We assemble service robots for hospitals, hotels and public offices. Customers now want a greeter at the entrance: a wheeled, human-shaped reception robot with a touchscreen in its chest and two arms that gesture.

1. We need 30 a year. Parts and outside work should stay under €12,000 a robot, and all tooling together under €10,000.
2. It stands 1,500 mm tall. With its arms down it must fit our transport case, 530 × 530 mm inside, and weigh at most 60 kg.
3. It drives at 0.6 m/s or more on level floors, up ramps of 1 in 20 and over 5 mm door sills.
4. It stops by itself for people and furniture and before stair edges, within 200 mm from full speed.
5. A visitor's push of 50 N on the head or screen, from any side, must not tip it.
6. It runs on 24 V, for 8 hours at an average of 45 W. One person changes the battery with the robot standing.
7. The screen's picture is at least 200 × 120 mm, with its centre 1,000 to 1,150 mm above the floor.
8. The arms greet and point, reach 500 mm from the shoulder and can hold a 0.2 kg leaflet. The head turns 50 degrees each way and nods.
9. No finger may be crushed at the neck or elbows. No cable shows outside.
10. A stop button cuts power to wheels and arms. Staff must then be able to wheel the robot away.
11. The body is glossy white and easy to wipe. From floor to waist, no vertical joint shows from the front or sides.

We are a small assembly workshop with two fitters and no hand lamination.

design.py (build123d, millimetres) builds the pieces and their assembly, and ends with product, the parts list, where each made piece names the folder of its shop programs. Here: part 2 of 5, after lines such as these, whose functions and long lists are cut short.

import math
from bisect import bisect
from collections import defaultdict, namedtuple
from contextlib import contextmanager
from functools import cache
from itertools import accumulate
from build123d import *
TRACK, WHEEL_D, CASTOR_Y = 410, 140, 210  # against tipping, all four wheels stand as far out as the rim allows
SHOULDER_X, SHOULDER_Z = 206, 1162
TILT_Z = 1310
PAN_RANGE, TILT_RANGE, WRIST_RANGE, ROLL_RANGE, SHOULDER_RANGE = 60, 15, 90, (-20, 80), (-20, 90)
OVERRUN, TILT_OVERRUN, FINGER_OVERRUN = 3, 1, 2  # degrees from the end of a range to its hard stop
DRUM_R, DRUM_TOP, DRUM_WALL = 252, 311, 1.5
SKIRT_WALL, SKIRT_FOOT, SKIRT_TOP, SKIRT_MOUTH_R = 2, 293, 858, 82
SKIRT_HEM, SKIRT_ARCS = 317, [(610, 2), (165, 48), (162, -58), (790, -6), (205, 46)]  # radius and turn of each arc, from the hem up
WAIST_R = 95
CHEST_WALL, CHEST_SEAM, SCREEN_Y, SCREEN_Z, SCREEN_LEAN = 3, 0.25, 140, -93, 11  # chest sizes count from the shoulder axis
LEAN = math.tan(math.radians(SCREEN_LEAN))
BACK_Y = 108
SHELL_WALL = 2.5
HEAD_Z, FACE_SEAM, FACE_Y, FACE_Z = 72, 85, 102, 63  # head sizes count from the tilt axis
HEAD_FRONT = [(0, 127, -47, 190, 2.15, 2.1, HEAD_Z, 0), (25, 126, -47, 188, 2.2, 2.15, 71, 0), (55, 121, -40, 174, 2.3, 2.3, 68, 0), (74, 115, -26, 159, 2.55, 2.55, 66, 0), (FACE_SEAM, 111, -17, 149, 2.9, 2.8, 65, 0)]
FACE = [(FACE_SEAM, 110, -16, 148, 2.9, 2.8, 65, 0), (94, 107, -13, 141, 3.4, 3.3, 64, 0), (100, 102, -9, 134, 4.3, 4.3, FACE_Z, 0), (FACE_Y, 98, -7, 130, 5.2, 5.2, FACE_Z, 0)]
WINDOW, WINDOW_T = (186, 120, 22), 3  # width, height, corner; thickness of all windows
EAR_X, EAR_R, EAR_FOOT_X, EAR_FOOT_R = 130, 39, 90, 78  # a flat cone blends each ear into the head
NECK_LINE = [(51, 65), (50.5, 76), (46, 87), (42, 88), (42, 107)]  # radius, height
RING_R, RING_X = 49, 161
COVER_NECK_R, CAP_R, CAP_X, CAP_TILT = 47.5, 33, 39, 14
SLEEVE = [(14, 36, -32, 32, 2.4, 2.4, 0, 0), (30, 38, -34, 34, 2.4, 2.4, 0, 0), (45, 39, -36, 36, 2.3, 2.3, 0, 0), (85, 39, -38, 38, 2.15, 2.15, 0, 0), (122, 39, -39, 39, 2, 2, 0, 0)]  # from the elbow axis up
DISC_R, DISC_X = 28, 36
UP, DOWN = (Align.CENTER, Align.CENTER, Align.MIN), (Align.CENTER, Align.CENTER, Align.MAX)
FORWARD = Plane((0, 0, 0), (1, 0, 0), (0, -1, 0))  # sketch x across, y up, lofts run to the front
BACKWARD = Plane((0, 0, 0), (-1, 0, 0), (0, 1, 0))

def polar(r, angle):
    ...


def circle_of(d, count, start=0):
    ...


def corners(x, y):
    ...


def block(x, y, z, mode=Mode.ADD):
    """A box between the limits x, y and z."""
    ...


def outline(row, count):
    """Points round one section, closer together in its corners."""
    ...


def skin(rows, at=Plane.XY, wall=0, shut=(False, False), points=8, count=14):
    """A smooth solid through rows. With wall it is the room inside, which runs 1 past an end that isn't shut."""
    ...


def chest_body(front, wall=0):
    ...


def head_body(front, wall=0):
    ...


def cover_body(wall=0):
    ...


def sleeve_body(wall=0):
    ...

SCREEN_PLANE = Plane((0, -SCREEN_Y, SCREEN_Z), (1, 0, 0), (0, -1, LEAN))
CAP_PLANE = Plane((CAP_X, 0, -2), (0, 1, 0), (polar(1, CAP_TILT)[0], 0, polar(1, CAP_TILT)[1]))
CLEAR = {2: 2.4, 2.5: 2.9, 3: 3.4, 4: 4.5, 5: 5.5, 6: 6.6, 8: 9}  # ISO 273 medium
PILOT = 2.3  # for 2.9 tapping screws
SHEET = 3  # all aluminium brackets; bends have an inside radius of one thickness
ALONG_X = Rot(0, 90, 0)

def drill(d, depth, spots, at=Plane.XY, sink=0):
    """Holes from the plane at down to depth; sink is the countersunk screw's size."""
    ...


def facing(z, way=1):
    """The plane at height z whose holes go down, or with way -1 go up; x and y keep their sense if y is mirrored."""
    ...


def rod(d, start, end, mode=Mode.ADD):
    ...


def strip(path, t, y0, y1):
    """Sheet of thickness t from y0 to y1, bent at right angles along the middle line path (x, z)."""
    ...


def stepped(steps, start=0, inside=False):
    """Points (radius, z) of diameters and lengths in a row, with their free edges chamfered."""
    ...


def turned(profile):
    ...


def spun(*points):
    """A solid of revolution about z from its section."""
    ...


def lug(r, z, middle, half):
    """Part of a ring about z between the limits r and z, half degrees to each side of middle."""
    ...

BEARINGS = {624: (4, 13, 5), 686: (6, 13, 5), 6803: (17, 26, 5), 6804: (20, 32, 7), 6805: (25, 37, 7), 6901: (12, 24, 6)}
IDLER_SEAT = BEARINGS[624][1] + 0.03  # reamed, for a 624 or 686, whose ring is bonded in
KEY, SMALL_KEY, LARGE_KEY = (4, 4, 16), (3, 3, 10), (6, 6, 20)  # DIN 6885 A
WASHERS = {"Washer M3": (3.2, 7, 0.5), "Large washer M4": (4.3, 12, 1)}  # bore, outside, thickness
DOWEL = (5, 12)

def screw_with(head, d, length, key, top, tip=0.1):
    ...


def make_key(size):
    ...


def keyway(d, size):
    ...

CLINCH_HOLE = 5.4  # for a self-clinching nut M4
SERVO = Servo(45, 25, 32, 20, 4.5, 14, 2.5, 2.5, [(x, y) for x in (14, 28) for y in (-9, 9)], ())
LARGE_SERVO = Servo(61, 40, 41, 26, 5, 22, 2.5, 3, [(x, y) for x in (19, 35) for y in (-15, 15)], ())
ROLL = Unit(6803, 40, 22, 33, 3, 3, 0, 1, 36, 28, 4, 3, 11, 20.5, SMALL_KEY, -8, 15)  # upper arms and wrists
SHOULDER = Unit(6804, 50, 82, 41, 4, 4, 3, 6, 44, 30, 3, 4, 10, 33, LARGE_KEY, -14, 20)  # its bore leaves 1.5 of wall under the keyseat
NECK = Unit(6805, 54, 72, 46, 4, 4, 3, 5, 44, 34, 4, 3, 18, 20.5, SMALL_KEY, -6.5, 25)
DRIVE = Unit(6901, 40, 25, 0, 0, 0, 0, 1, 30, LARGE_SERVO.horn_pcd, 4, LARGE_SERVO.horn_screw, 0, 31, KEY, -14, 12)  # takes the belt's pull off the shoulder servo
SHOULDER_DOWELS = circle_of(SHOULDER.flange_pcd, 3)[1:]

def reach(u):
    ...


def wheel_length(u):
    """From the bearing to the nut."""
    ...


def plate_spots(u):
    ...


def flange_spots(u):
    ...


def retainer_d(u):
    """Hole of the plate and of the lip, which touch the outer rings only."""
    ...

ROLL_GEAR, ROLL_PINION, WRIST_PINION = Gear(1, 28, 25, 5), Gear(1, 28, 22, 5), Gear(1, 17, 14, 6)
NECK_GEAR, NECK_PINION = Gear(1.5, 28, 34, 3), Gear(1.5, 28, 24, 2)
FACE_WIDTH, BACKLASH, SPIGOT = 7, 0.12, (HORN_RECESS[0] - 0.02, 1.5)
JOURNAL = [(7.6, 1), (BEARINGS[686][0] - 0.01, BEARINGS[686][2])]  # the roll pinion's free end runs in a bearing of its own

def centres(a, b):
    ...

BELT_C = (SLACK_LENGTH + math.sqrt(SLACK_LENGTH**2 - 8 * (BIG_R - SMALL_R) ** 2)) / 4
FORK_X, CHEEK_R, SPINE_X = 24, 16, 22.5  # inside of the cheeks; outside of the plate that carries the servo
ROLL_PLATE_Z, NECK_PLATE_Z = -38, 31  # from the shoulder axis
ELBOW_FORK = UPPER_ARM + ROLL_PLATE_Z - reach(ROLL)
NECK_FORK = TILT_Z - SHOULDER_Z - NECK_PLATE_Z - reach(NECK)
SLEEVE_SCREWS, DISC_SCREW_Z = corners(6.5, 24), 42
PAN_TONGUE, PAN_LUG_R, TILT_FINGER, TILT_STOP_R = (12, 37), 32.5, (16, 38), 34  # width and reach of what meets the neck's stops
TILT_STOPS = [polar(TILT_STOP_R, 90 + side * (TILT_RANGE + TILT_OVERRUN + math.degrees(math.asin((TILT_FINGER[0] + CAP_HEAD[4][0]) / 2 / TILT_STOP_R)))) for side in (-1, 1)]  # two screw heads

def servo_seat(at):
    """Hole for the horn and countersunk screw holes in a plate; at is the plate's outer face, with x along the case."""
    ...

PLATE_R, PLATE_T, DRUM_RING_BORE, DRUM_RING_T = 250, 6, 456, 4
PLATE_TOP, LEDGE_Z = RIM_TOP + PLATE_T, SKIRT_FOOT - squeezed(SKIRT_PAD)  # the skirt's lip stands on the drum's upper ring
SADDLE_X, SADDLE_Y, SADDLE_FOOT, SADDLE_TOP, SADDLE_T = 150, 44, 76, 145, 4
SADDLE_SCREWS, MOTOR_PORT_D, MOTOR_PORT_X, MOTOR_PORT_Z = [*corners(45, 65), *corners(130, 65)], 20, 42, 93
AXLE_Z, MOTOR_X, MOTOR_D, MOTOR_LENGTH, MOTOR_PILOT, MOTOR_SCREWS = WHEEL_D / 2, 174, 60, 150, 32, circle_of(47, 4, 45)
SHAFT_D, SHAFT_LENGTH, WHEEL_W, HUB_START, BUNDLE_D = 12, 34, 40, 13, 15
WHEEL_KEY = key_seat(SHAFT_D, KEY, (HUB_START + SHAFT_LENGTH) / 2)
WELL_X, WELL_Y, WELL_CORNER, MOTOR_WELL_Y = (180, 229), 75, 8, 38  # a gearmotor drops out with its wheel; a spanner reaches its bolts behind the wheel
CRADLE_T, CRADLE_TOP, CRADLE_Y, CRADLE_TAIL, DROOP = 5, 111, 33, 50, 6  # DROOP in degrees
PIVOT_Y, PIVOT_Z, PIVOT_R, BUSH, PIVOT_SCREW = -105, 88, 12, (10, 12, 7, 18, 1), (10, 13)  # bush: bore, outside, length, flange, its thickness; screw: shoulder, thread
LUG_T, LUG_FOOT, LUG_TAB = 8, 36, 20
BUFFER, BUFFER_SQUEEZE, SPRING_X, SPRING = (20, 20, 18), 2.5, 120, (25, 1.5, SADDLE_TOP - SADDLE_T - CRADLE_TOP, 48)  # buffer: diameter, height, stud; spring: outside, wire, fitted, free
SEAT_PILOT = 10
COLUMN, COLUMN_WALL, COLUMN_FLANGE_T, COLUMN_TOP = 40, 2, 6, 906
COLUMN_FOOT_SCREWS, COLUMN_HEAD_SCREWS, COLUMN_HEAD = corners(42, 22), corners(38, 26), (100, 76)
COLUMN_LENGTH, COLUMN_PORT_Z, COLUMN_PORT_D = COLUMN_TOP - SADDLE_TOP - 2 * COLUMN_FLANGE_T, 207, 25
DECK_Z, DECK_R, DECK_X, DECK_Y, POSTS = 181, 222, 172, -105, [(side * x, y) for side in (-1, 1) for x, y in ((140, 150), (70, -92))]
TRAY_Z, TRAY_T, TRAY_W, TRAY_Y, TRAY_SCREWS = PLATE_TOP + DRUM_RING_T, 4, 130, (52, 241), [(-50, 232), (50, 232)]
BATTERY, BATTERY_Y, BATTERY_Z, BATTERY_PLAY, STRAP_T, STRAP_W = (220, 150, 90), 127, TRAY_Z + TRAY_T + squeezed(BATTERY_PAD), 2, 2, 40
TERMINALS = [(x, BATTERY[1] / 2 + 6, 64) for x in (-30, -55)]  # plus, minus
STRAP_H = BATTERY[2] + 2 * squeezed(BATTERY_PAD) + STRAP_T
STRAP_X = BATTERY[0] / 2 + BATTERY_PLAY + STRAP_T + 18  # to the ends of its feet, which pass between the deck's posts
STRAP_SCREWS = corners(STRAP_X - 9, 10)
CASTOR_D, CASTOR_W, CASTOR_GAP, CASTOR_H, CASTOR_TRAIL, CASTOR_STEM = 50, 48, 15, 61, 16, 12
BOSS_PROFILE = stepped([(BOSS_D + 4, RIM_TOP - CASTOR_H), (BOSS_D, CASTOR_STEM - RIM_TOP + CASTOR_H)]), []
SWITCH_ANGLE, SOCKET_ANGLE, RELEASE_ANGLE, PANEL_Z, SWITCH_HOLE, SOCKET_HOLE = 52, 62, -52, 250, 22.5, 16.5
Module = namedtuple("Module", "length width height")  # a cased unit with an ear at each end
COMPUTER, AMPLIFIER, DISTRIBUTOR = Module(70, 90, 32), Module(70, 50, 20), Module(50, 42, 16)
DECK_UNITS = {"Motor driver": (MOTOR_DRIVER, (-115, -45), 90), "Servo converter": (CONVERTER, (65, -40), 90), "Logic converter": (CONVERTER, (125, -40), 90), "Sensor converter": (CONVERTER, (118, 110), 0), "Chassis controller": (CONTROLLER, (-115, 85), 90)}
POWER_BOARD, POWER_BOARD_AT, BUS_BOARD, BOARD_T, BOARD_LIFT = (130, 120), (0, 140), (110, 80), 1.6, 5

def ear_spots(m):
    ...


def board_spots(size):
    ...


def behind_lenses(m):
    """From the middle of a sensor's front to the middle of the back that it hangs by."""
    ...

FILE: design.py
def make_cradle():
    """Drawn on its back. Each cheek carries a gearmotor, and has an arm to its pivot and a tail that lands on the base plate at full droop."""
    m, top, low, foot = CRADLE_T / 2, PIVOT_Z + PIVOT_R, PIVOT_Z - PIVOT_R, AXLE_Z - 28
    tail = lambda y: (y, PIVOT_Z + (y - PIVOT_Y) * math.tan(math.radians(DROOP)) - (PIVOT_Z - PLATE_TOP) / math.cos(math.radians(DROOP)))
    with BuildSketch() as cheek:  # the robot's y and z
        Polygon((PIVOT_Y, top), (PIVOT_Y, low), (5 - WELL_Y, low), (-26, foot), (26, foot), (CRADLE_Y, foot + 10), tail(CRADLE_Y), tail(CRADLE_TAIL), (CRADLE_TAIL, top), align=None)
        with Locations((PIVOT_Y, PIVOT_Z)):
            Circle(PIVOT_R)
            Circle(BUSH[1] / 2, mode=Mode.SUBTRACT)
        with Locations((0, AXLE_Z)):
            Circle(MOTOR_PILOT / 2 + 0.15, mode=Mode.SUBTRACT)
            Rectangle(SHAFT_D + 4, 40, align=(Align.CENTER, Align.MAX), mode=Mode.SUBTRACT)  # the shaft drops out here
            with Locations(*MOTOR_SCREWS):
                Circle(CLEAR[5] / 2, mode=Mode.SUBTRACT)
    with BuildPart() as cradle:
        x, leg = MOTOR_X + m, CRADLE_TOP - top + 2
        add(strip([(-x, leg), (-x, m), (x, m), (x, leg)], CRADLE_T, -CRADLE_Y, CRADLE_Y))
        for start in (MOTOR_X, -MOTOR_X - CRADLE_T):
            extrude(Plane((start, 0, CRADLE_TOP), (0, -1, 0), (1, 0, 0)) * cheek.sketch, amount=CRADLE_T, dir=(1, 0, 0))
        drill(SEAT_PILOT + 0.3, CRADLE_T, [(-SPRING_X, 0), (SPRING_X, 0)], facing(CRADLE_T))
    return cradle.part


def make_pivot_lug():
    """From the pivot; its tab is welded into the base plate."""
    foot = PLATE_TOP - PIVOT_Z
    with BuildPart() as piece:
        with BuildSketch():
            Circle(PIVOT_R)
            Polygon((-LUG_FOOT / 2, foot), (LUG_FOOT / 2, foot), (PIVOT_R, 0), (-PIVOT_R, 0), align=None)
            with Locations((0, foot)):
                Rectangle(LUG_TAB, PLATE_T - 1, align=(Align.CENTER, Align.MAX))
            Circle(4, mode=Mode.SUBTRACT)
        extrude(amount=LUG_T)
    return piece.part


def make_pivot_bush():
    bore, outside, length, flange, thick = BUSH
    with BuildPart() as bush:
        add(spun((bore / 2 + 0.03, thick - length), (outside / 2 - 0.3, thick - length), (outside / 2, thick - length + 0.8), (outside / 2, 0), (flange / 2, 0), (flange / 2, thick), (bore / 2 + 0.03, thick)))
    return bush.part


def make_shoulder_screw():
    shoulder, thread = PIVOT_SCREW
    return screw_with([(4, -shoulder), (BUSH[0] / 2, -shoulder), (BUSH[0] / 2, 0), (8, 0), (8, 6.3), (7.3, 7)], 8, shoulder + thread, 5, 7)


def make_buffer():
    d, high, stud = BUFFER
    with BuildPart() as buffer:
        Cylinder(d / 2, high, align=UP)
        Cylinder(3, stud, align=DOWN)
        drill(6, 6, [(0, 0)], facing(high))
    return buffer.part


def make_gearmotor():
    """Gearhead, motor, and a cap over brake and encoder."""
    r = MOTOR_D / 2
    with BuildPart() as motor:
        add(spun((0, -MOTOR_LENGTH), (r - 8, -MOTOR_LENGTH), (r - 8, 36 - MOTOR_LENGTH), (r - 1.5, 36 - MOTOR_LENGTH), (r - 1.5, -56), (r, -56), (r, 0), (MOTOR_PILOT / 2, 0), (MOTOR_PILOT / 2, 3), (0, 3)))
        drill(SHAFT_D + 0.1, 23.1, [(0, 0)], facing(3))
        drill(5, 10, MOTOR_SCREWS)
    return motor.part


def make_gearmotor_shaft():
    with BuildPart() as shaft:
        add(turned((stepped([(SHAFT_D, 23.5), (SHAFT_D + 3, HUB_START - 3.5), (SHAFT_D, SHAFT_LENGTH - HUB_START - 0.5)], -20), [])))
        add(WHEEL_KEY * make_key(KEY), mode=Mode.SUBTRACT)
        drill(5, 12, [(0, 0)], facing(SHAFT_LENGTH - 0.5))
    return shaft.part


def make_drive_wheel():
    """Twin tread on an aluminium centre; z counts from the gearmotor's face."""
    mid, r, w = TRACK / 2 - MOTOR_X, WHEEL_D / 2, WHEEL_W / 2
    with BuildPart() as wheel:
        with BuildSketch(Plane.XZ) as section:
            Polygon((SHAFT_D / 2 + 0.02, HUB_START), (14, HUB_START), (14, mid - 3), (r - 16, mid - 3), (r - 14, mid - w), (r, mid - w), (r, mid - 1), (r - 5, mid - 1), (r - 5, mid + 1), (r, mid + 1), (r, mid + w), (r - 14, mid + w),
                    (r - 16, mid + 3), (14, mid + 3), (14, SHAFT_LENGTH), (SHAFT_D / 2 + 0.02, SHAFT_LENGTH), align=None)
            fillet(section.vertices().group_by(Axis.X)[-1], 2.5)
        revolve(axis=Axis.Z)
        keyway(SHAFT_D, KEY)
        drill(20, 50, circle_of(70, 5), facing(50))
    return wheel.part


def make_column():
    with BuildPart() as column:
        with BuildSketch():
            RectangleRounded(COLUMN, COLUMN, 2 * COLUMN_WALL)
            RectangleRounded(COLUMN - 2 * COLUMN_WALL, COLUMN - 2 * COLUMN_WALL, COLUMN_WALL, mode=Mode.SUBTRACT)
        extrude(amount=COLUMN_LENGTH)
        z = COLUMN_PORT_Z - SADDLE_TOP - COLUMN_FLANGE_T
        rod(COLUMN_PORT_D, (0, 0, z), (0, COLUMN, z), Mode.SUBTRACT)
    return column.part


def make_column_flange(size, d, spots):
    with BuildPart() as flange:
        with BuildSketch():
            RectangleRounded(*size, 8)
            Circle(16, mode=Mode.SUBTRACT)
        extrude(amount=COLUMN_FLANGE_T)
        drill(d, COLUMN_FLANGE_T, spots, facing(COLUMN_FLANGE_T))
    return flange.part


def deck_place(name):
    _, at, turn = DECK_UNITS[name]
    return Pos(*at) * Rot(0, 0, turn)


def make_deck():
    with BuildPart() as deck:
        with BuildSketch() as shape:
            Circle(DECK_R)
            with Locations((0, DECK_Y)):
                Rectangle(2 * DECK_X, 2 * DECK_R, align=(Align.CENTER, Align.MIN), mode=Mode.INTERSECT)
            with Locations((0, COLUMN / 2 + 8)):
                Rectangle(COLUMN + 16, DECK_R, align=(Align.CENTER, Align.MAX), mode=Mode.SUBTRACT)
            fillet([v for v in shape.vertices() if v.Y < COLUMN], 6)
        extrude(amount=SHEET)
        drill(CLEAR[5], SHEET, POSTS, facing(SHEET))
        drill(3, SHEET, [(deck_place(name) * Pos(*p)).position for name, (m, _, _) in DECK_UNITS.items() for p in ear_spots(m)], facing(SHEET))
        drill(3, SHEET, [Vector(POWER_BOARD_AT) + p for p in board_spots(POWER_BOARD)], facing(SHEET))
    return deck.part


def make_post():
    with BuildPart() as post:
        with BuildSketch():
            RegularPolygon(4, 6, major_radius=False)
        extrude(amount=DECK_Z - PLATE_TOP)
        Cylinder(2.5, 7, align=DOWN)
        drill(5, 10, [(0, 0)], facing(DECK_Z - PLATE_TOP))
    return post.part


def make_battery():
    with BuildPart() as battery:
        Box(*BATTERY, align=UP)
        fillet(battery.edges(), 4)
        for x, y, z in TERMINALS:
            rod(10, (x, y - 6, z), (x, y, z))
    return battery.part


def make_battery_tray():
    """The slots in its nose find two of the saddle's screw heads."""
    with BuildPart() as tray:
        with BuildSketch() as shape:
            with Locations((0, sum(TRAY_Y) / 2)):
                Rectangle(TRAY_W, TRAY_Y[1] - TRAY_Y[0])
            with Locations((0, BATTERY_Y)):
                Rectangle(2 * STRAP_X, STRAP_W)
            fillet(shape.vertices(), 8)
            with Locations(*[(x, y - 8) for x, y in SADDLE_SCREWS[:2]]):
                SlotCenterToCenter(18, 10, rotation=90, mode=Mode.SUBTRACT)
        extrude(amount=TRAY_T)
        drill(CLEAR[5], TRAY_T, TRAY_SCREWS, facing(TRAY_T))
        drill(4, TRAY_T, [(x, y + BATTERY_Y) for x, y in STRAP_SCREWS], facing(TRAY_T))
    return tray.part


def make_battery_strap():
    """Drawn on its back. It grips the battery between two foam pads."""
    m, x, foot = STRAP_T / 2, BATTERY[0] / 2 + BATTERY_PLAY + STRAP_T / 2, STRAP_H - STRAP_T / 2
    with BuildPart() as strap:
        add(strip([(-STRAP_X, foot), (-x, foot), (-x, m), (x, m), (x, foot), (STRAP_X, foot)], STRAP_T, -STRAP_W / 2, STRAP_W / 2))
        y = BATTERY[1] / 2 + BATTERY_PLAY + m
        add(strip([(-y, 24), (-y, m), (y, m), (y, 24)], STRAP_T, -15, 15).rotate(Axis.Z, 90))  # ears over the battery's long sides
        drill(CLEAR[4], STRAP_T, STRAP_SCREWS, facing(foot + m))
    return strap.part


CASTOR_AXLE = Vector(CASTOR_TRAIL, 0, CASTOR_D / 2 - CASTOR_H)


def make_castor_stem():
    with BuildPart() as stem:
        Cylinder(4, CASTOR_STEM, align=UP)
        with BuildSketch():
            RegularPolygon(6.4, 6, major_radius=False)
        extrude(amount=-3)
        Cylinder(4, 25.5, align=DOWN)
    return stem.part


def make_castor_boss():
    with BuildPart() as boss:
        add(turned(BOSS_PROFILE))
        drill(8, CASTOR_STEM, [(0, 0)], facing(CASTOR_STEM))
    return boss.part


def make_castor_hood():
    across = lambda a, b: (CASTOR_AXLE + (0, a, 0), CASTOR_AXLE + (0, b, 0))
    with BuildPart() as hood:
        with BuildSketch(Plane.XZ), Locations((CASTOR_AXLE.X, CASTOR_AXLE.Z)):
            Circle(CASTOR_D / 2 + 3)
            Rectangle(150, 150, rotation=35, align=(Align.CENTER, Align.MAX), mode=Mode.SUBTRACT)
        extrude(amount=CASTOR_W / 2 - 0.5, both=True)
        rod(CASTOR_GAP + 3, (0, 0, -3.2), (0, 0, -28.2))
        rod(0.6 * CASTOR_D, *across(-CASTOR_GAP / 2, CASTOR_GAP / 2))
        for side in (-1, 1):
            rod(CASTOR_D + 2, *across(side * CASTOR_GAP / 2, side * CASTOR_W / 2), Mode.SUBTRACT)
        rod(6, *across(4 - CASTOR_W / 2, CASTOR_W / 2 - 4))
        drill(8.2, 25.7, [(0, 0)])
    return hood.part


def make_castor_wheel():
    r, inner, outer = CASTOR_D / 2, CASTOR_GAP / 2 + 0.3, CASTOR_W / 2
    with BuildPart() as wheel:
        with BuildSketch(Plane.XZ) as section:
            Polygon((3.1, inner), (r, inner), (r, outer), (18, outer), (18, outer - 1.5), (6, outer - 1.5), (6, outer), (0, outer), (0, outer - 3.9), (3.1, outer - 3.9), align=None)
            fillet(section.vertices().group_by(Axis.X)[-1], 2.5)
        revolve(axis=Axis.Z)
    return wheel.part


def make_panel_unit(d, collar, rise, deep):
    """A round switch or socket; its collar seats on z = 0."""
    with BuildPart() as unit:
        add(spun((0, -deep), (d / 2 - 1, -deep), (d / 2 - 1, -14), (d / 2, -14), (d / 2, 0), (collar / 2, 0), (collar / 2, rise - 1), (collar / 2 - 1, rise), (d / 2 - 3, rise), (d / 2 - 3, rise - 1), (0, rise - 1)))
    return unit.part


# ---- Skirt and chest shells

BEZEL, BEZEL_CORNER = (262, 174), 12  # the window in the chest, seen from the front
NECK_NOTCH_R, RING_NOTCH_R, WAIST_NOTCH_R = NECK_LINE[0][0] + 0.5, RING_R + 0.5, WAIST_R + 0.5
STOP_AT, SPEAKER_AT, FAN_Z = (0, -25), (38, -98), -162  # on the back
BACK_SCREWS = [(x, z) for x in (-55, 55) for z in (-35, -165)]
SPEAKER, SPEAKER_PITCH, FAN, FAN_PITCH = 52, 42, 50, 40
BACK_UNITS = [((-SPEAKER_AT[0], SPEAKER_AT[1]), SPEAKER_PITCH), (SPEAKER_AT, SPEAKER_PITCH), ((0, FAN_Z), FAN_PITCH)]  # middle and screw pitch
VENTS = [(x + u, z + v) for (x, z), pitch in BACK_UNITS for u, v in [(0, 0), *circle_of(20, 6), *circle_of(40, 12), *corners(pitch / 2, pitch / 2)]]
VENT_D, STOP_HOLE, SPOT_FACE, PORT_D, PORT_Z = 6, 44, (14, 0.5), 3, 36
SKIRT_LIP_R, JOGGLE, SKIRT_SCREWS = DRUM_R - DRUM_WALL - 0.8, (5, 7), circle_of(177, 4)  # the lip in the drum and the radii of its step


def skirt_line(inset):
    """The skirt's outline from its lip to its mouth, inset from its outer face."""
    step = math.acos(1 - (DRUM_R - SKIRT_LIP_R) / sum(JOGGLE))
    at, heading = Vector(SKIRT_LIP_R - inset, SKIRT_HEM - sum(JOGGLE) * math.sin(step)), 90
    with BuildLine() as line:
        Line((at.X, SKIRT_FOOT), at)
        for radius, turn in [(JOGGLE[0], -math.degrees(step)), (JOGGLE[1], math.degrees(step)), *SKIRT_ARCS]:
            at = JernArc(at, polar(1, heading), radius - math.copysign(1, turn) * inset, turn) @ 1
            heading += turn
        at = JernArc(at, polar(1, heading), (SKIRT_TOP - inset - at.Y) / (1 + polar(1, heading)[0]), 180 - heading) @ 1
        Line(at, (SKIRT_MOUTH_R, SKIRT_TOP - inset))
    return line.line


def make_skirt():
    lines = [skirt_line(inset) for inset in (0, SKIRT_WALL)]
    with BuildPart() as skirt:
        with BuildSketch(Plane.XZ):
            with BuildLine():
                add([edge for line in lines for edge in line.edges()])
                Line((SKIRT_LIP_R, SKIRT_FOOT), (SKIRT_LIP_R - SKIRT_WALL, SKIRT_FOOT))
                Line((SKIRT_MOUTH_R, SKIRT_TOP), (SKIRT_MOUTH_R, SKIRT_TOP - SKIRT_WALL))
            make_face()
        revolve(axis=Axis.Z)
        drill(CLEAR[3], SKIRT_WALL, SKIRT_SCREWS, facing(SKIRT_TOP))
    return skirt.part


def chest_openings():
    """Half of the openings for neck, shoulder rings and waist."""
    with Locations((0, 0, 45)):
        Cylinder(NECK_NOTCH_R, 50, align=UP, mode=Mode.SUBTRACT)
    with Locations((0, 0, -243)):
        Cylinder(WAIST_NOTCH_R, 60, align=DOWN, mode=Mode.SUBTRACT)
    with Locations(*[Location((side * 140, 0, 0), (0, 90, 0)) for side in (-1, 1)]):
        Cylinder(RING_NOTCH_R, 60, mode=Mode.SUBTRACT)


def chest_half(front):
    with BuildPart() as shell:
        add(chest_body(front))
        add(chest_body(front, CHEST_WALL), mode=Mode.SUBTRACT)
        chest_openings()
    return shell.part


def make_chest_front():
    with BuildPart() as shell:
        add(chest_half(True))
        Box(400, 2 * CHEST_SEAM, 800, mode=Mode.SUBTRACT)
        with BuildSketch(FORWARD.offset(60)):
            with Locations((0, SCREEN_Z)):
                RectangleRounded(*BEZEL, BEZEL_CORNER)
            with Locations((0, PORT_Z)):
                Circle(PORT_D / 2)  # a pinhole, with nothing behind it
        extrude(amount=120, mode=Mode.SUBTRACT)
    return shell.part


def make_chest_back():
    with BuildPart() as shell:
        add(chest_half(False))
        with BuildSketch(FORWARD.offset(-BACK_Y - 1)):
            for d, spots in ((VENT_D, VENTS), (CLEAR[4], BACK_SCREWS), (STOP_HOLE, [STOP_AT])):
                with Locations(*spots):
                    Circle(d / 2)
        extrude(amount=CHEST_WALL + 2, mode=Mode.SUBTRACT)
        drill(*SPOT_FACE, BACK_SCREWS, BACKWARD.offset(BACK_Y))
    return shell.part


# ---- Chest frame, from the shoulder axis

WALL_X, WALL_Y, WALL_TOP = 70, 48, 52  # inside of the side plates
FLOOR_Z = COLUMN_TOP - SHOULDER_Z
WALL_SCREWS = {"Chest floor": [(y, FLOOR_Z + 22) for y in (-36, -12, 12, 36)], "Neck bridge": [(y, 45) for y in (-27, 27)], "Screen carrier": [(10, -150), (10, -185)], "Back carrier": [(38, -45), (38, -140)]}
WAIST_SCREWS, UNIT_Y, UNIT_Z, BELT_SLOT = corners(57, 30), ear_spots(COMPUTER)[1][0], -176, 3
PAN_Y = centres(NECK_GEAR, NECK_PINION)
SCREEN, SCREEN_VIEW, SCREEN_T, BEZEL_PROUD, BEZEL_SCREWS = (249, 161), (236, 148), 14, 2, corners(52, 89)  # 11 inch panel, 16:10; it is SCREEN_T deep with its foam pads
CARRIER_PLANE = Plane(SCREEN_PLANE.origin - SCREEN_PLANE.z_dir * SCREEN_T, (-1, 0, 0), -SCREEN_PLANE.z_dir)
CARRIER_LEG, BUS_BOARD_V, DISTRIBUTOR_V, SCREEN_PORT, SCREEN_PADS = (-76, -20), 38, -75, (0, -30), corners(32, 68)
BACK_PLANE = Plane((0, BACK_Y - CHEST_WALL, 0), (1, 0, 0), (0, -1, 0))
BACK_CARRIER_Z, BACK_OPENING = (-195, 0), 46
SHOULDER_PLANE = Plane((WALL_X + SHEET, 0, 0), (0, 0, 1), (1, 0, 0))  # on the left; the right one is turned half round


def make_side_plate():
    """x is the robot's height, and y its depth."""
    with BuildPart() as plate:
        with BuildSketch() as shape:
            low = FLOOR_Z + 13
            Polygon((low, -WALL_Y), (10, -WALL_Y), (WALL_TOP, -36), (WALL_TOP, 36), (10, WALL_Y), (low, WALL_Y), align=None)
            fillet(shape.vertices(), 5)
            for d, spots in ((retainer_d(SHOULDER), [(0, 0)]), (CLEAR[SHOULDER.screw], plate_spots(SHOULDER)), (3, [(UNIT_Z, u) for u, _ in ear_spots(COMPUTER)]),
                             (CLEAR[3], [(z, y) for name in ("Chest floor", "Neck bridge") for y, z in WALL_SCREWS[name]]),
                             (3, [(z, side * y) for name in ("Screen carrier", "Back carrier") for y, z in WALL_SCREWS[name] for side in (-1, 1)])):
                with Locations(*spots):
                    Circle(d / 2, mode=Mode.SUBTRACT)
            for d, spots in ((retainer_d(DRIVE), [(0, 0)]), (CLEAR[3], LARGE_SERVO.front_holes)):
                with Locations(*[(-BELT_C - x, y) for x, y in spots]):
                    SlotCenterToCenter(BELT_SLOT, d, mode=Mode.SUBTRACT)  # the drive block slides to tension the belt
        extrude(amount=SHEET)
    return plate.part


def channel(x, high, y0, y1):
    """A U whose outside is x from the middle."""
    m = SHEET / 2
    return strip([(m - x, high), (m - x, m), (x - m, m), (x - m, high)], SHEET, y0, y1)


def cross_holes(d, spots):
    for y, z in spots:
        rod(d, (-100, y, z), (100, y, z), Mode.SUBTRACT)


def make_chest_floor():
    with BuildPart() as floor:
        add(channel(WALL_X, 30, -WALL_Y + 5, WALL_Y - 5))
        cross_holes(3, [(y, z - FLOOR_Z) for y, z in WALL_SCREWS["Chest floor"]])
        for d, spots in ((CLEAR[6], COLUMN_HEAD_SCREWS), (CLEAR[3], WAIST_SCREWS), (COLUMN_PORT_D, [(0, 0)])):
            drill(d, SHEET, spots, facing(SHEET))
    return floor.part


def make_neck_bridge():
    base = NECK_PLATE_Z - SHEET
    with BuildPart() as bridge:
        add(channel(WALL_X, WALL_TOP - base, -35, PAN_Y + 16))
        cross_holes(3, [(y, z - base) for y, z in WALL_SCREWS["Neck bridge"]])
        drill(retainer_d(NECK), SHEET, [(0, 0)], facing(SHEET))
        drill(CLEAR[NECK.screw], SHEET, plate_spots(NECK), facing(SHEET))
        servo_seat(Plane((0, PAN_Y, 0), (1, 0, 0), (0, 0, -1)))
    return bridge.part


def make_screen_carrier():
    x, flat, (v0, v1) = WALL_X + 2 * SHEET, WALL_X, CARRIER_LEG
    tip, *screws = (CARRIER_PLANE.to_local_coords(Vector(0, y, z)) for y, z in [(-UNIT_Y, UNIT_Z), *WALL_SCREWS["Screen carrier"]])
    with BuildPart() as carrier:
        add(channel(x, round(screws[1].Z) + 8, v0, v1))
        with BuildSketch():
            half = [(60, -96), (60, v0 - 10), (flat, v0), (flat, v1), (60, v1 + 10), (60, 96)]
            Polygon(*half, *[(-u, v) for u, v in half[::-1]], align=None)
        extrude(amount=SHEET)
        cross_holes(CLEAR[3], [(p.Y, p.Z) for p in screws])
        cross_holes(5, [(tip.Y, tip.Z)])  # room for a screw's tip
        for d, spots in ((CLEAR[3], BEZEL_SCREWS), (3, [(u, v + BUS_BOARD_V) for u, v in board_spots(BUS_BOARD)]), (3, [(u, DISTRIBUTOR_V) for u, _ in ear_spots(DISTRIBUTOR)]), (40, [SCREEN_PORT])):
            drill(d, SHEET, spots, facing(SHEET))
    return carrier.part


def make_back_carrier():
    depth = BACK_PLANE.origin.Y
    with BuildPart() as carrier:
        add(channel(WALL_X + 2 * SHEET, depth - 29, *BACK_CARRIER_Z))
        cross_holes(CLEAR[3], [(z, depth - y) for y, z in WALL_SCREWS["Back carrier"]])
        cross_holes(5, [(UNIT_Z, depth - UNIT_Y)])  # room for a screw's tip
        drill(CLINCH_HOLE, SHEET, BACK_SCREWS, facing(SHEET))
        drill(SWITCH_HOLE, SHEET, [STOP_AT], facing(SHEET))
        for at, pitch in BACK_UNITS:
            drill(BACK_OPENING, SHEET, [at], facing(SHEET))
            drill(3, SHEET, [Vector(at) + p for p in corners(pitch / 2, pitch / 2)[::2]], facing(SHEET))
    return carrier.part


def make_speaker():
    with BuildPart() as speaker:
        with BuildSketch():
            RectangleRounded(SPEAKER, SPEAKER, 5)
        extrude(amount=3)
        add(spun((0, 3), (23, 3), (14, 15), (17, 15), (17, 26), (0, 26)))
        add(spun((0, 0), (21, 0), (7, 10), (0, 7)), mode=Mode.SUBTRACT)  # cone
        drill(CLEAR[3], 3, corners(SPEAKER_PITCH / 2, SPEAKER_PITCH / 2), facing(3))
    return speaker.part

def make_fan():
    with BuildPart() as fan:
        with BuildSketch():
            RectangleRounded(FAN, FAN, 4)
            Circle(23.5, mode=Mode.SUBTRACT)
            Circle(11)
            with PolarLocations(17, 7):
                Rectangle(15, 3, rotation=25)
        extrude(amount=10)
        drill(CLEAR[3], 10, corners(FAN_PITCH / 2, FAN_PITCH / 2), facing(10))
    return fan.part


def make_stop_button():
    with BuildPart() as button:
        add(spun((0, -47), (10.5, -47), (10.5, -14), (11, -14), (11, 0), (14.75, 0), (14.75, 11), (8, 11), (8, 20), (20, 20), (20, 30), (17, 36), (9, 39), (0, 39)))
    return button.part


def make_bezel():
    with BuildPart() as bezel:
        with BuildSketch(SCREEN_PLANE.offset(-CHEST_WALL)):
            RectangleRounded(BEZEL[0] + 8, 194, 24)  # bonded behind the shell
        extrude(amount=-3)
        with BuildSketch(SCREEN_PLANE.offset(-CHEST_WALL)):
            RectangleRounded(BEZEL[0] - 0.6, BEZEL[1] * math.hypot(1, LEAN) - 1.6, BEZEL_CORNER)
        extrude(amount=CHEST_WALL + BEZEL_PROUD)
        chamfer(bezel.faces().sort_by(Axis(SCREEN_PLANE.origin, SCREEN_PLANE.z_dir))[-1].edges(), 1)
        with BuildSketch(SCREEN_PLANE.offset(-CHEST_WALL)):
            RectangleRounded(SCREEN[0] + 7, SCREEN[1] + 7, 4)
            with Locations(*BEZEL_SCREWS):
                Circle(4.5)
        extrude(amount=CHEST_WALL - SCREEN_T)
        with BuildSketch(SCREEN_PLANE):
            Rectangle(SCREEN[0] + 2.4, SCREEN[1] + 2.4)
        extrude(amount=-SCREEN_T, mode=Mode.SUBTRACT)
        with BuildSketch(SCREEN_PLANE):
            RectangleRounded(*SCREEN_VIEW, 1)
        extrude(amount=BEZEL_PROUD, mode=Mode.SUBTRACT)
        drill(PILOT, 8.5, BEZEL_SCREWS, CARRIER_PLANE)
    return bezel.part


def make_slab(width, height, thick, corner):
    with BuildPart() as slab:
        with BuildSketch():
            RectangleRounded(width, height, corner)
        extrude(amount=thick)
    return slab.part


# Two depth cameras look out of the waist through flush windows, as black as it is. Between skirt and chest they see 85 degrees to each side, 29 down and 30 up:
# a bench seat until it is 0.85 m from the middle, a table top until 0.36 m and a counter until 0.49 m
DEPTH_CAMERA, DEPTH_ANGLES, DEPTH_R, DEPTH_Z = Module(34, 30, 18), (-35, 35), 87, 13  # radius and height of the lenses
DEPTH_WINDOW, DEPTH_LEDGE, DEPTH_SEAT = (36, 16, 3), 2, 3  # width, height, corner; the ledge that a window is bonded on, and how far that is from the lenses
WAIST_VENTS = [polar(68, angle) for angle in (50, 70, 90, 110, 130, 270)]  # the fan draws its air up through the base, and the cameras' leads take the front one


def depth_places():
    """At the cameras' lenses, from the skirt's top; y points outward and z down."""
    return [Rot(0, 0, angle) * Pos(0, -DEPTH_R, DEPTH_Z) * Rot(180, 0, 0) for angle in DEPTH_ANGLES]


def make_waist():
    """From the skirt's top; a spigot centres the skirt, four screws hold it, and the chest closes round its top."""
    floor, top, r = COLUMN_TOP - SKIRT_TOP, COLUMN_TOP - SKIRT_TOP + 12, WAIST_R
    with BuildPart() as waist:
        add(spun((r, 0), (r, top), (r - 3, top), (r - 3, 3), (SKIRT_MOUTH_R - 3, 3), (SKIRT_MOUTH_R - 3, -8), (SKIRT_MOUTH_R - 1.3, -8), (SKIRT_MOUTH_R - 0.3, -7), (SKIRT_MOUTH_R - 0.3, 0)))
        with BuildSketch(Plane.XY.offset(floor)):
            Circle(r - 1)
            RectangleRounded(COLUMN_HEAD[0] + 1, COLUMN_HEAD[1] + 1, 8, mode=Mode.SUBTRACT)
        extrude(amount=-3)
        for x, y in WAIST_SCREWS:
            rod(8, (x, y, floor), (x, y, floor - 10))
        drill(PILOT, 10, WAIST_SCREWS, facing(floor))
        for x, y in SKIRT_SCREWS:
            rod(9, (x, y, 0), (x, y, 12))
        drill(PILOT, 10, SKIRT_SCREWS, facing(0, -1))
        drill(20, 3, WAIST_VENTS, facing(floor))
        wide, high, corner = DEPTH_WINDOW
        for at in depth_places():
            seat, back = Plane(at * BACKWARD.offset(DEPTH_SEAT).location), at * behind_lenses(DEPTH_CAMERA)
            with BuildSketch(seat):
                Rectangle(wide + 8, high + 6)
            extrude(amount=DEPTH_LEDGE, both=True)
            for inset, depth in ((-0.2, r - DEPTH_R), (DEPTH_LEDGE, -DEPTH_LEDGE)):
                with BuildSketch(seat):
                    RectangleRounded(wide - 2 * inset, high - 2 * inset, corner - inset)
                extrude(amount=depth, mode=Mode.SUBTRACT)
            with Locations(back), Locations(*ear_spots(DEPTH_CAMERA)):
                Cylinder(4, floor - 1 - back.position.Z, align=DOWN)
            drill(PILOT, 10, ear_spots(DEPTH_CAMERA), back)
    return waist.part


# Inside the head the collar is a ball about the tilt axis, which a lip of the head follows at an even gap, so that no finger gets in
# Under it the neck is hollow rubber, 13 clear of anything hard, which gives way where the head's edge comes close.
BALL_R, BALL_WALL, BALL_RIM, BALL_GAP, BALL_LIP, GAITER_WALL = 58, 3, -10, 2, -21, 2  # heights count from the tilt axis
BALL_Z, COLLAR_WEB, COLLAR_PILOT = TILT_Z - SHOULDER_Z, NECK_PLATE_Z + NECK.length, NECK.outside / 2 + 3


def on_ball(r, z):
    return math.sqrt(r**2 - (BALL_Z - z) ** 2), z


def make_neck_collar():
    web, rim, inner, bore = COLLAR_WEB, BALL_Z + BALL_RIM, BALL_R - BALL_WALL, NECK.outside / 2 + 0.2
    top = BALL_Z - NECK_FORK + SHEET + 1
    with BuildPart() as collar:
        with BuildSketch(Plane.XZ):
            with BuildLine():
                Polyline(on_ball(inner, web + 3), (16, web + 3), (16, web), (bore, web), (bore, web - 4), (COLLAR_PILOT, web - 4), (COLLAR_PILOT, web), on_ball(BALL_R, web))
                RadiusArc(on_ball(BALL_R, web), on_ball(BALL_R, rim), -BALL_R)
                Line(on_ball(BALL_R, rim), on_ball(inner, rim))
                RadiusArc(on_ball(inner, rim), on_ball(inner, web + 3), inner)
            make_face()
        revolve(axis=Axis.Z)
        stop = lug((PAN_LUG_R, BALL_R), (web + 2, top), 90, 180 - PAN_RANGE - OVERRUN - math.degrees(math.asin(PAN_TONGUE[0] / 2 / PAN_LUG_R)))
        add(stop & Pos(0, 0, BALL_Z) * Solid.make_sphere(BALL_R - 1))  # it rises past the yoke's tongue, and stops it
        drill(CLEAR[3], 3, circle_of(NECK.pcd, NECK.cover_screws), facing(web + 3))
    return collar.part


def gaiter_room():
    """The gaiter's inside, from the bore of its floor to its foot."""
    (foot_r, foot_z), (belly_r, belly_z), (step_r, step_z), (neck_r, neck_z), _ = NECK_LINE
    t, floor, bore = GAITER_WALL, COLLAR_WEB - GAITER_WALL, COLLAR_PILOT + 0.2
    return [(bore, COLLAR_WEB), (bore, floor), (neck_r - t - 2, floor), (neck_r - t, floor - 2), (neck_r - t, neck_z - 1.6), (step_r - 1.5, step_z - 1.7), (belly_r - t, belly_z - 0.4), (foot_r - t, foot_z)]


def make_neck_gaiter():
    """Its floor is bonded under the collar, and the chest closes round its foot."""
    with BuildPart() as gaiter:
        add(spun(*NECK_LINE, *(on_ball(BALL_R + 0.4, z) for z in (NECK_LINE[-1][1], COLLAR_WEB)), *gaiter_room()))
    return gaiter.part


SHOULDER_LUG_R, SHOULDER_LUG_HALF, SHOULDER_LUG_H = (27, 43), 10, 7  # at the top of the shoulder frame; it passes the cover, and meets a rib in the ring at both ends of the range
RING_TURN = sum(SHOULDER_RANGE) / 2  # each ring is turned to the middle of its arm's range, and has three holes for either side


def make_shoulder_ring():
    """From the end of the bearing housing outward."""
    top, pilot = RING_X - WALL_X - SHEET - SHOULDER.length, SHOULDER.outside / 2 + 0.2
    with BuildPart() as ring:
        add(spun((RING_R, -26), (RING_R, top - 1), (RING_R - 1, top), (RING_R - 5, top), (RING_R - 5, 3), (14, 3), (14, 0), (pilot, 0), (pilot, -4), (pilot + 3, -4), (pilot + 3, 0), (RING_R - 3, 0), (RING_R - 3, -26)))
        add(lug((SHOULDER_LUG_R[0], RING_R - 4), (2, top), 180, 180 - (SHOULDER_RANGE[1] - RING_TURN) - OVERRUN - SHOULDER_LUG_HALF))
        for side in (-1, 1):
            drill(CLEAR[3], 3, circle_of(SHOULDER.pcd, SHOULDER.cover_screws, side * RING_TURN), facing(3))
    return ring.part


# ---- Head, from the tilt axis

HEAD_SCREWS = [(x, HEAD_Z + z) for x, z in corners(92, 64)]
PILLAR_SPIGOT_H, SOCKET_DEPTH, SCREW_SEAT = 2, 2.2, 5  # from the seam of head or forearm
HEAD_SPIGOT, HEAD_SOCKET, HEAD_TRAVEL = 6, 6.4, 0.6  # diameter, width of its slot
FACE_SCREWS = [(x, FACE_Z + z) for x, z in corners(95, 28)]
HEAD_MOUNTS, HEAD_MOUNT_Y = [(0, 58), (0, 82), (-34, 70)], 60
NECK_SLOT, EAR_LIGHT_R, EAR_DISC_R, EAR_BACK_X, EAR_SCREWS, EAR_BOARD_R = (90, 110), 35, 31, 119, [(-12, 0), (12, 0)], 34
EAR_PLUGS, WALL_PORTS = [(0, -9), (0, 9)], {"display": (52, FACE_Z), "air": (-62, FACE_Z - 22)}
DISPLAY, DISPLAY_VIEW, CAMERA, CAMERA_V, MICROPHONE_V = (165, 100), (156, 88), (60, 7, 8), 56, -65  # 7 inch panel
FRONT_LEAN, BACK_LEAN = 49, 44
BROW_PINHOLE = (2, FACE_Z + 69)  # diameter, height; there is nothing behind it
BAR_PORTS = [(20, FACE_Z + CAMERA_V), (-20, FACE_Z + MICROPHONE_V)]
DISPLAY_T, DISPLAY_PADS = FACE_Y - FACE_SEAM - WINDOW_T - 2, [(0, -30), (0, 30)]  # with its foam pads


@cache
def ear_cone():
    with BuildSketch() as section:
        Polygon((0, EAR_FOOT_X - 10), (EAR_FOOT_R, EAR_FOOT_X - 10), (EAR_FOOT_R, EAR_FOOT_X), (EAR_R + 2, EAR_X), (0, EAR_X), align=None)
        fillet(section.vertices().group_by(Axis.Y)[-1].sort_by(Axis.X)[-1], 6)
    return Solid.revolve(Plane.XZ * section.face(), 360, Axis.Z)


def ear_places():
    return [Pos(0, 0, HEAD_Z) * Rot(0, 0, turn) * ALONG_X for turn in (0, 180)]


@cache
def neck_room(more, top):
    """What the head leaves free for the neck and its ball, grown by more, up to the height top."""
    with BuildPart() as room:
        with BuildSketch(Plane.XY.offset(top)):
            SlotOverall(NECK_SLOT[1] + 2 * more, NECK_SLOT[0] + 2 * more, rotation=90)
        extrude(amount=-2 * NECK_FORK - top)
        Sphere(BALL_R + BALL_GAP + more, rotation=(0, 0, 45))
        split(bisect_by=Plane.XY.offset(top), keep=Keep.BOTTOM)
    return room.part


def head_half(front):
    way, r = -1 if front else 1, EAR_LIGHT_R + 0.2
    seat = spun((0, 100), (r, 100), (r, 122.9), (r + 2.5, 122.9), (r + 2.5, 126.1), (r, 126.1), (r, 140), (0, 140))  # groove for the light ring's flange
    side = Solid.make_box(400, 200, 500, Plane((-200, way * 100 - 100, -250)))
    with BuildPart() as shell:
        add(head_body(front))
        add([at * ear_cone() & side for at in ear_places()])
        add(head_body(front, SHELL_WALL), mode=Mode.SUBTRACT)
        add([at * spun((0, EAR_FOOT_X), (EAR_FOOT_R - 4, EAR_FOOT_X), (EAR_R + 7, 120), (0, 120)) for at in ear_places()], mode=Mode.SUBTRACT)
        add([at * seat for at in ear_places()], mode=Mode.SUBTRACT)
        add(neck_room(SHELL_WALL, BALL_LIP) & side & head_body(front, 1))  # the lip round the collar's ball
        add(neck_room(0, BALL_LIP + 6), mode=Mode.SUBTRACT)
    return shell.part


def pillars(d, spots, start, end, within):
    """Round posts along y, cut off inside the shell's wall."""
    return [Solid.make_cylinder(d / 2, abs(end - start), Plane((x, start, z), z_dir=(0, end - start, 0))) & within for x, z in spots]


def radial_slots(wide, travel, spots, start, end):
    """Slots along y that point at the middle of their pattern, so that two shells which shrink differently still close, centred on each other."""
    middle_x, middle_z = (sum(values) / len(spots) for values in zip(*spots))
    with BuildSketch(FORWARD.offset(-start)) as slots:
        for x, z in spots:
            with Locations((x, z)):
                SlotCenterToCenter(travel, wide, rotation=math.degrees(math.atan2(z - middle_z, x - middle_x)))
    extrude(slots.sketch, amount=end - start, dir=(0, 1, 0), mode=Mode.SUBTRACT)


def as_printed(shell, lean):
    """The head's shells are drawn leaning, as they lie across the powder bed."""
    with BuildPart() as leaning:
        add(shell, rotation=(lean, 0, 0))
    return leaning.part


def make_head_front():
    wall = FORWARD.offset(FACE_SEAM)
    with BuildPart() as shell:
        add(head_half(True))
        front = Face(Wire([Edge.make_spline([FORWARD.from_local_coords(p) for p in outline((FACE_SEAM, HEAD_FRONT[-1][1] - 0.8, HEAD_FRONT[-1][2] + 0.8, HEAD_FRONT[-1][3] - 0.8, *HEAD_FRONT[-1][4:]), 8)], periodic=True)]))
        add(Solid.extrude(front, (0, SHELL_WALL, 0)))  # the wall behind the face plate
        add(pillars(10, HEAD_SCREWS, -0.01, -80, head_body(True, 1)))
        for x, z in HEAD_SCREWS:
            rod(HEAD_SPIGOT, (x, -1, z), (x, PILLAR_SPIGOT_H, z))  # spigots for the back
        for x, z in HEAD_MOUNTS:
            rod(11, (x, 1 - FACE_SEAM, z), (x, -HEAD_MOUNT_Y, z))
        drill(PILOT, 13, HEAD_SCREWS, BACKWARD.offset(PILLAR_SPIGOT_H))
        drill(PILOT, 12, [(-x, z) for x, z in HEAD_MOUNTS], BACKWARD.offset(-HEAD_MOUNT_Y))
        drill(CLEAR[3], SHELL_WALL, FACE_SCREWS, wall)
        drill(36, SHELL_WALL, WALL_PORTS.values(), wall)
        drill(6, SHELL_WALL, BAR_PORTS, wall)
    return as_printed(shell.part, FRONT_LEAN)


def make_head_back():
    with BuildPart() as shell:
        add(head_half(False))
        add(pillars(10, HEAD_SCREWS, 0.01, 90, head_body(False, 1)))
        for x, z in HEAD_SCREWS:
            rod(6.5, (x, SCREW_SEAT, z), (x, 110, z), Mode.SUBTRACT)
        radial_slots(HEAD_SOCKET, HEAD_TRAVEL, HEAD_SCREWS, -1, SOCKET_DEPTH)
        radial_slots(CLEAR[3], HEAD_TRAVEL, HEAD_SCREWS, 0, SCREW_SEAT + 1)
    return as_printed(shell.part, BACK_LEAN)


def make_face_plate():
    back = BACKWARD.offset(-FACE_SEAM)
    with BuildPart() as face:
        add(skin(FACE, FORWARD, count=8))
        with BuildSketch(FORWARD.offset(FACE_Y + 1)), Locations((0, FACE_Z)):
            RectangleRounded(WINDOW[0] + 0.6, WINDOW[1] + 0.6, WINDOW[2] + 0.3)
        extrude(amount=-WINDOW_T - 1, mode=Mode.SUBTRACT)
        with BuildSketch(back), Locations((0, FACE_Z)):
            Rectangle(DISPLAY[0] + 0.6, DISPLAY[1] + 0.6)
        extrude(amount=-DISPLAY_T, mode=Mode.SUBTRACT)
        with BuildSketch(back), Locations((0, FACE_Z + CAMERA_V), (0, FACE_Z + MICROPHONE_V)):
            Rectangle(CAMERA[0] + 0.4, CAMERA[1] + 0.4)
        extrude(amount=-CAMERA[2], mode=Mode.SUBTRACT)
        with BuildSketch(back):
            with Locations((0, FACE_Z)):
                Rectangle(*DISPLAY_VIEW)
            for v, d in ((CAMERA_V, 7), (MICROPHONE_V, 2.5)):
                with Locations((0, FACE_Z + v)):
                    Circle(d / 2)
        extrude(amount=-20, mode=Mode.SUBTRACT)
        drill(PILOT, 9, FACE_SCREWS, back)
        drill(BROW_PINHOLE[0], 7, [(0, BROW_PINHOLE[1])], FORWARD.offset(FACE_Y))
    return face.part


def make_head_bracket():
    """x runs to the front, y up, and z = 0 is the face towards the horn."""
    m, (low, high) = SHEET / 2, (50, 90)
    with BuildPart() as bracket:
        add(strip([(-CHEEK_R + 1, m), (HEAD_MOUNT_Y - m, m), (HEAD_MOUNT_Y - m, SPINE_X + 42)], SHEET, low, high))
        with BuildSketch():
            Circle(CHEEK_R - 1)
            Polygon((1 - CHEEK_R, 0), (CHEEK_R - 1, 0), (CHEEK_R - 1, 12), (HEAD_MOUNT_Y - 2 * SHEET, low), (1 - CHEEK_R, low), (-28, 33), (-28, 22), align=None)
        extrude(amount=SHEET)
        servo_seat(Plane((0, 0, 0), (0, 1, 0), (0, 0, -1)))
        drill(4, SHEET, TILT_STOPS, facing(SHEET))
        drill(CLEAR[3], SHEET, [(z, SPINE_X - x) for x, z in HEAD_MOUNTS], Plane.YZ.offset(HEAD_MOUNT_Y))
    return bracket.part


def make_ear_light_ring():
    r, bore = EAR_LIGHT_R, EAR_DISC_R + 0.2
    with BuildPart() as ring:
        add(spun((r, 0), (r, 4), (r + 2.5, 4), (r + 2.5, 7), (r, 7), (r, 11), (r - 0.8, 11.8), (bore, 11.8), (bore, 8), (bore - 2, 8), (bore - 2, 6), (bore, 4), (bore, 0)))
    return ring.part


def make_ear_disc():
    with BuildPart() as disc:
        with BuildSketch(Plane.XZ):
            with BuildLine():
                Polyline((0, 13.5), (0, 10.5), (EAR_DISC_R - 5, 9.5), (EAR_DISC_R - 5, 8), (EAR_DISC_R, 8), (EAR_DISC_R, 11.8))
                TangentArc((0, 13.5), (EAR_DISC_R, 11.8), tangent=(1, 0))
            make_face()
        revolve(axis=Axis.Z)
        for x, y in EAR_SCREWS:
            rod(7, (x, y, 0), (x, y, 11))
        drill(PILOT, 9.5, EAR_SCREWS, facing(0, -1))
    return disc.part


def make_ear_board():
    with BuildPart() as board:
        Cylinder(EAR_BOARD_R, BOARD_T, align=UP)
        drill(3.2, BOARD_T, EAR_SCREWS, facing(BOARD_T))
    return board.part


# ---- Shoulder, from where its axis meets the upper arm's; +x points outward

FLANGE_X = WALL_X + SHEET + reach(SHOULDER) - SHOULDER_X
COVER_X = RING_X + 1 - SHOULDER_X
ROLL_Y = centres(ROLL_GEAR, ROLL_PINION)
ROLL_SERVO_PLANE = Plane((0, ROLL_Y, ROLL_PLATE_Z + wheel_length(ROLL) + ROLL_PINION.hub_length + SERVO.horn_h), (*polar(1, 185), 0), (0, 0, -1))  # turned a little, to clear the cover
ROLL_PLANE = Plane((0, 0, ROLL_PLATE_Z), (1, 0, 0), (0, 0, -1))
FRAME_SCREWS = flange_spots(SHOULDER)  # y, z
FRAME_WALL, SOCKET_H, POST_X, COVER_SCREW, HOOK_Y = 6, 15, 27, (6, -23), 20
FRAME_SLEEVES = {3: (3.2, 4.5, SHEET), 4: (4.3, 7, FRAME_WALL)}  # by screw: steel sleeves take its pull, so that the nylon bears none
FRAME_PAD, PAD_Y = 15, 11  # thickness of the frame at the spindle, and how far that runs towards the roll servo
SHELF_SCREWS = [(-20.5, -12.5), (22.5, 13), (22.5, 21.5)]
JOURNAL_Z = ROLL_PLATE_Z + wheel_length(ROLL) - FACE_WIDTH - JOURNAL[0][1]  # top of the roll pinion's bearing
JOURNAL_SEAT = BEARINGS[686][2] + 0.6  # depth; neither ring touches the floor
ROLL_LUG_R, ROLL_LUG_HALF = (21, 33), 12  # on the upper arm; it meets the frame just past the range inward, and before a full turn outward
CAP_PEGS, PEG_D = [(-10, 12), (10, 12)], 4  # one in each cover


def make_shoulder_frame():
    """Carries the roll housing, bonded into a deep socket, the roll pinion's bearing, and the servo's plate on a buttress and a post"""
    inner, pad, floor, shelf = FLANGE_X + FRAME_WALL, FLANGE_X + FRAME_PAD, ROLL_PLATE_Z + SHEET, ROLL_SERVO_PLANE.origin.Z - SHEET
    r, seat = COVER_NECK_R - SHELL_WALL - 0.3, BEARINGS[686][1]
    with BuildPart() as frame:
        rod(2 * r, (FLANGE_X, 0, 0), (pad, 0, 0))
        block((inner, pad), (PAD_Y, r), (shelf, r), Mode.SUBTRACT)
        block((inner - 2, POST_X), (-23, 26), (floor - 5, floor))
        rod(ROLL.outside + 12, (0, 0, floor - 5), (0, 0, floor - SOCKET_H))
        block((inner - 2, 0), (-20, 20), (floor - SOCKET_H, floor))
        block((inner - 1, -21), (-23, 26), (floor, shelf))
        block((pad, -16), (-23, -7), (floor, shelf))
        block((POST_X - 9, POST_X), (-12, 26), (floor, shelf))
        with BuildSketch(Plane.XZ.offset(19)):
            Polygon((pad, floor), (0, floor), (pad, 5), align=None)
        extrude(amount=4)
        rod(seat + 9, (0, ROLL_Y, floor - 8), (0, ROLL_Y, JOURNAL_Z))
        add(lug((ROLL.outside / 2, ROLL_LUG_R[1]), (ROLL_PLATE_Z - ROLL.length + 1.5, floor), -90, 90 + ROLL_RANGE[0] - OVERRUN - ROLL_LUG_HALF))
        add(ALONG_X * lug(SHOULDER_LUG_R, (FLANGE_X - SHOULDER_LUG_H, FLANGE_X), 180, SHOULDER_LUG_HALF))
        drill(ROLL.outside + 0.3, ROLL.length, [(0, 0)], facing(ROLL_PLATE_Z))
        drill(retainer_d(ROLL), SHEET, [(0, 0)], facing(floor))
        drill(FRAME_SLEEVES[3][1] + 0.2, SHEET, plate_spots(ROLL), facing(floor))
        drill(IDLER_SEAT, JOURNAL_SEAT, [(0, ROLL_Y)], facing(JOURNAL_Z))
        drill(FRAME_SLEEVES[4][1] + 0.2, FRAME_WALL, FRAME_SCREWS, Plane.YZ.offset(inner))
        drill(WASHERS["Large washer M4"][1] + 0.6, -inner, FRAME_SCREWS, Plane.YZ)  # room for their washers and the key
        drill(DOWEL[0] + 0.02, -FLANGE_X, SHOULDER_DOWELS, Plane.YZ)
        drill(SHOULDER.bore + 1, FRAME_PAD, [(0, 0)], Plane.YZ.offset(pad))
        drill(PILOT, 9, SHELF_SCREWS, facing(shelf))
        drill(PILOT, 9, [(side * COVER_SCREW[0], COVER_SCREW[1]) for side in (-1, 1)], Plane.YZ.offset(POST_X))
    return frame.part


def make_roll_servo_plate():
    """Bridges the frame; it is screwed down once the pinion's journal has found its bearing"""
    with BuildPart() as plate:
        with BuildSketch() as shape:
            Polygon((-24.5, -17), (-16.5, -17), (-16.5, 8), (POST_X, 8), (POST_X, 28), (12, 42), (-33, 39), (-33, PAD_Y + 1), (-24.5, PAD_Y + 1), align=None)
            fillet(shape.vertices(), 2)
        extrude(amount=SHEET)
        servo_seat(ROLL_SERVO_PLANE.offset(ROLL_SERVO_PLANE.origin.Z))
        drill(CLEAR[3], SHEET, SHELF_SCREWS, facing(SHEET))
    return plate.part


@cache
def shoulder_hood():
    beyond = lambda inset: Solid.make_box(200, 200, 60, Plane(CAP_PLANE.from_local_coords((-100, -100, -inset)), CAP_PLANE.x_dir, CAP_PLANE.z_dir))
    behind = lambda x: Solid.make_box(40, 200, 200, Plane((x - 40, -100, -100)))
    neck = lambda r: Solid.make_cylinder(r, 42, Plane.YZ.offset(-50))
    seat = Solid.make_cylinder(CAP_R + 1, 20, CAP_PLANE.offset(-18))
    room = (cover_body(SHELL_WALL) + neck(COVER_NECK_R - SHELL_WALL)).cut(beyond(SHELL_WALL), behind(FLANGE_X - 0.3))
    with BuildPart() as hood:
        add(cover_body().fuse(neck(COVER_NECK_R), seat).cut(beyond(0), behind(COVER_X)))
        add(room, mode=Mode.SUBTRACT)
        drill(SHOULDER.flange + 2, 10, [(0, 0)], Plane.YZ.offset(FLANGE_X))
        half = polar(SHOULDER_LUG_R[1], SHOULDER_LUG_HALF)[1] + 0.5
        block((COVER_X - 1, FLANGE_X), (-half, half), (0, SHOULDER_LUG_R[1] + 0.5), Mode.SUBTRACT)  # for the frame's lug
        for side in (-1, 1):
            y, z = side * COVER_SCREW[0], COVER_SCREW[1]
            rod(10, (POST_X, y, z), (CAP_X + 3.5, y, z))
            rod(CLEAR[3], (POST_X, y, z), (60, y, z), Mode.SUBTRACT)
            rod(6.5, (POST_X + 3, y, z), (60, y, z), Mode.SUBTRACT)
        with Locations(CAP_PLANE), GridLocations(2 * HOOK_Y - 4, 0, 2, 1):
            Box(4, 8.4, 8, mode=Mode.SUBTRACT)  # for the cap's hooks
        drill(PEG_D + 0.2, SHELL_WALL + 1, CAP_PEGS, CAP_PLANE)
    return hood.part


def make_shoulder_cover(side):
    with BuildPart() as cover:
        add(shoulder_hood())
        block((-60, 60), (side * 0.15, side * 60), (-80, 60), Mode.INTERSECT)
    return cover.part


def button(r, high):
    """A shallow dome inside a rounded rim, on z = 0."""
    with BuildSketch() as section:
        with BuildLine():
            Polyline((0, high), (0, 0), (r, 0), (r, high - 5))
            RadiusArc((r, high - 5), (r - 3, high - 2), -3)
            Polyline((r - 3, high - 2), (r - 6, high - 2), (r - 7, high - 3), (r - 8, high - 2))
            TangentArc((0, high), (r - 8, high - 2), tangent=(1, 0))
        make_face()
    return Solid.revolve(Plane.XZ * section.face(), 360, Axis.Z)


def make_shoulder_cap():
    with BuildPart() as cap:
        add(button(CAP_R, 7))
        drill(2 * HOOK_Y + 4, 4, [(0, 0)], facing(0, -1))
        with BuildSketch(Plane.XZ):
            x = HOOK_Y  # the barbs' backs slope, so that the cap can be prised off the covers' screws
            Polygon((x - 1.2, 4), (x - 1.2, -6), (x - 0.4, -6), (x + 0.8, -SHELL_WALL - 1.2), (x + 0.8, -SHELL_WALL - 0.7), (x, -SHELL_WALL - 0.1), (x, 4), align=None)
            mirror(about=Plane.YZ)
        extrude(amount=4, both=True)
        for x, y in CAP_PEGS:
            add(Pos(x, y, 0) * spun((0, 4), (PEG_D / 2, 4), (PEG_D / 2, 0.5 - SHELL_WALL), (PEG_D / 2 - 0.5, -SHELL_WALL), (0, -SHELL_WALL)))
        block((-3, 3), (-CAP_R, 4 - CAP_R), (0, 1), Mode.SUBTRACT)  # for a blade, underneath
    return cap.part


# ---- Upper arm, from the elbow axis

SLEEVE_EDGE, SLEEVE_SLANT, SLEEVE_NECK_R, SLEEVE_NECK = 22, 10, 35, 5
SLEEVE_WALL, LINER_WALL, LINER_Z = 2, 1.5, 70  # the hard shells line the sleeve down to this height, where a finger still has room at full bend
DISC_START = FORK_X - 0.4
STOP_POCKET = 7  # depth in the disc, over the stop screw's head


@cache
def sleeve_outside():
    slant = Plane((0, 0, SLEEVE_EDGE), (1, 0, 0), (0, *polar(1, 90 - SLEEVE_SLANT)))
    with BuildPart() as body:
        add(sleeve_body())
        with Locations(slant):
            Box(200, 200, 40, align=DOWN, mode=Mode.SUBTRACT)  # higher in front, so that the elbow bends fully
        rod(2 * DISC_R + 1, (-50, 0, 0), (50, 0, 0), Mode.SUBTRACT)
    return body.part


def make_upper_arm_sleeve():
    """Soft rubber, whose free edge folds away from a finger in the elbow's crease."""
    with BuildPart() as sleeve:
        add(sleeve_outside())
        add(sleeve_body(SLEEVE_WALL), mode=Mode.SUBTRACT)
    return sleeve.part


def make_sleeve_half(side):
    top, r = SLEEVE[-1][0], SLEEVE[-1][1] - SLEEVE_WALL - LINER_WALL / 2
    with BuildPart() as shell:
        add(sleeve_body(SLEEVE_WALL + 0.05))
        add(sleeve_body(SLEEVE_WALL + LINER_WALL), mode=Mode.SUBTRACT)
        block((-50, 50), (-50, 50), (LINER_Z, top), Mode.INTERSECT)
        add(spun((r, top - 3), (r, top), (SLEEVE_NECK_R, top), (SLEEVE_NECK_R, ELBOW_FORK + SLEEVE_NECK), (ROLL.flange / 2 + 0.3, ELBOW_FORK + SLEEVE_NECK), (ROLL.flange / 2 + 0.3, ELBOW_FORK),
                 (SLEEVE_NECK_R - 2.5, ELBOW_FORK), (SLEEVE_NECK_R - 2.5, top - 3)))
        add(lug(ROLL_LUG_R, (ELBOW_FORK + 1, ELBOW_FORK + SLEEVE_NECK + 9), 0, ROLL_LUG_HALF))
        drill(CLEAR[3], SLEEVE_NECK, SLEEVE_SCREWS, facing(ELBOW_FORK + SLEEVE_NECK))
        block((side * 0.15, side * 50), (-50, 50), (0, 140), Mode.INTERSECT)
    return shell.part
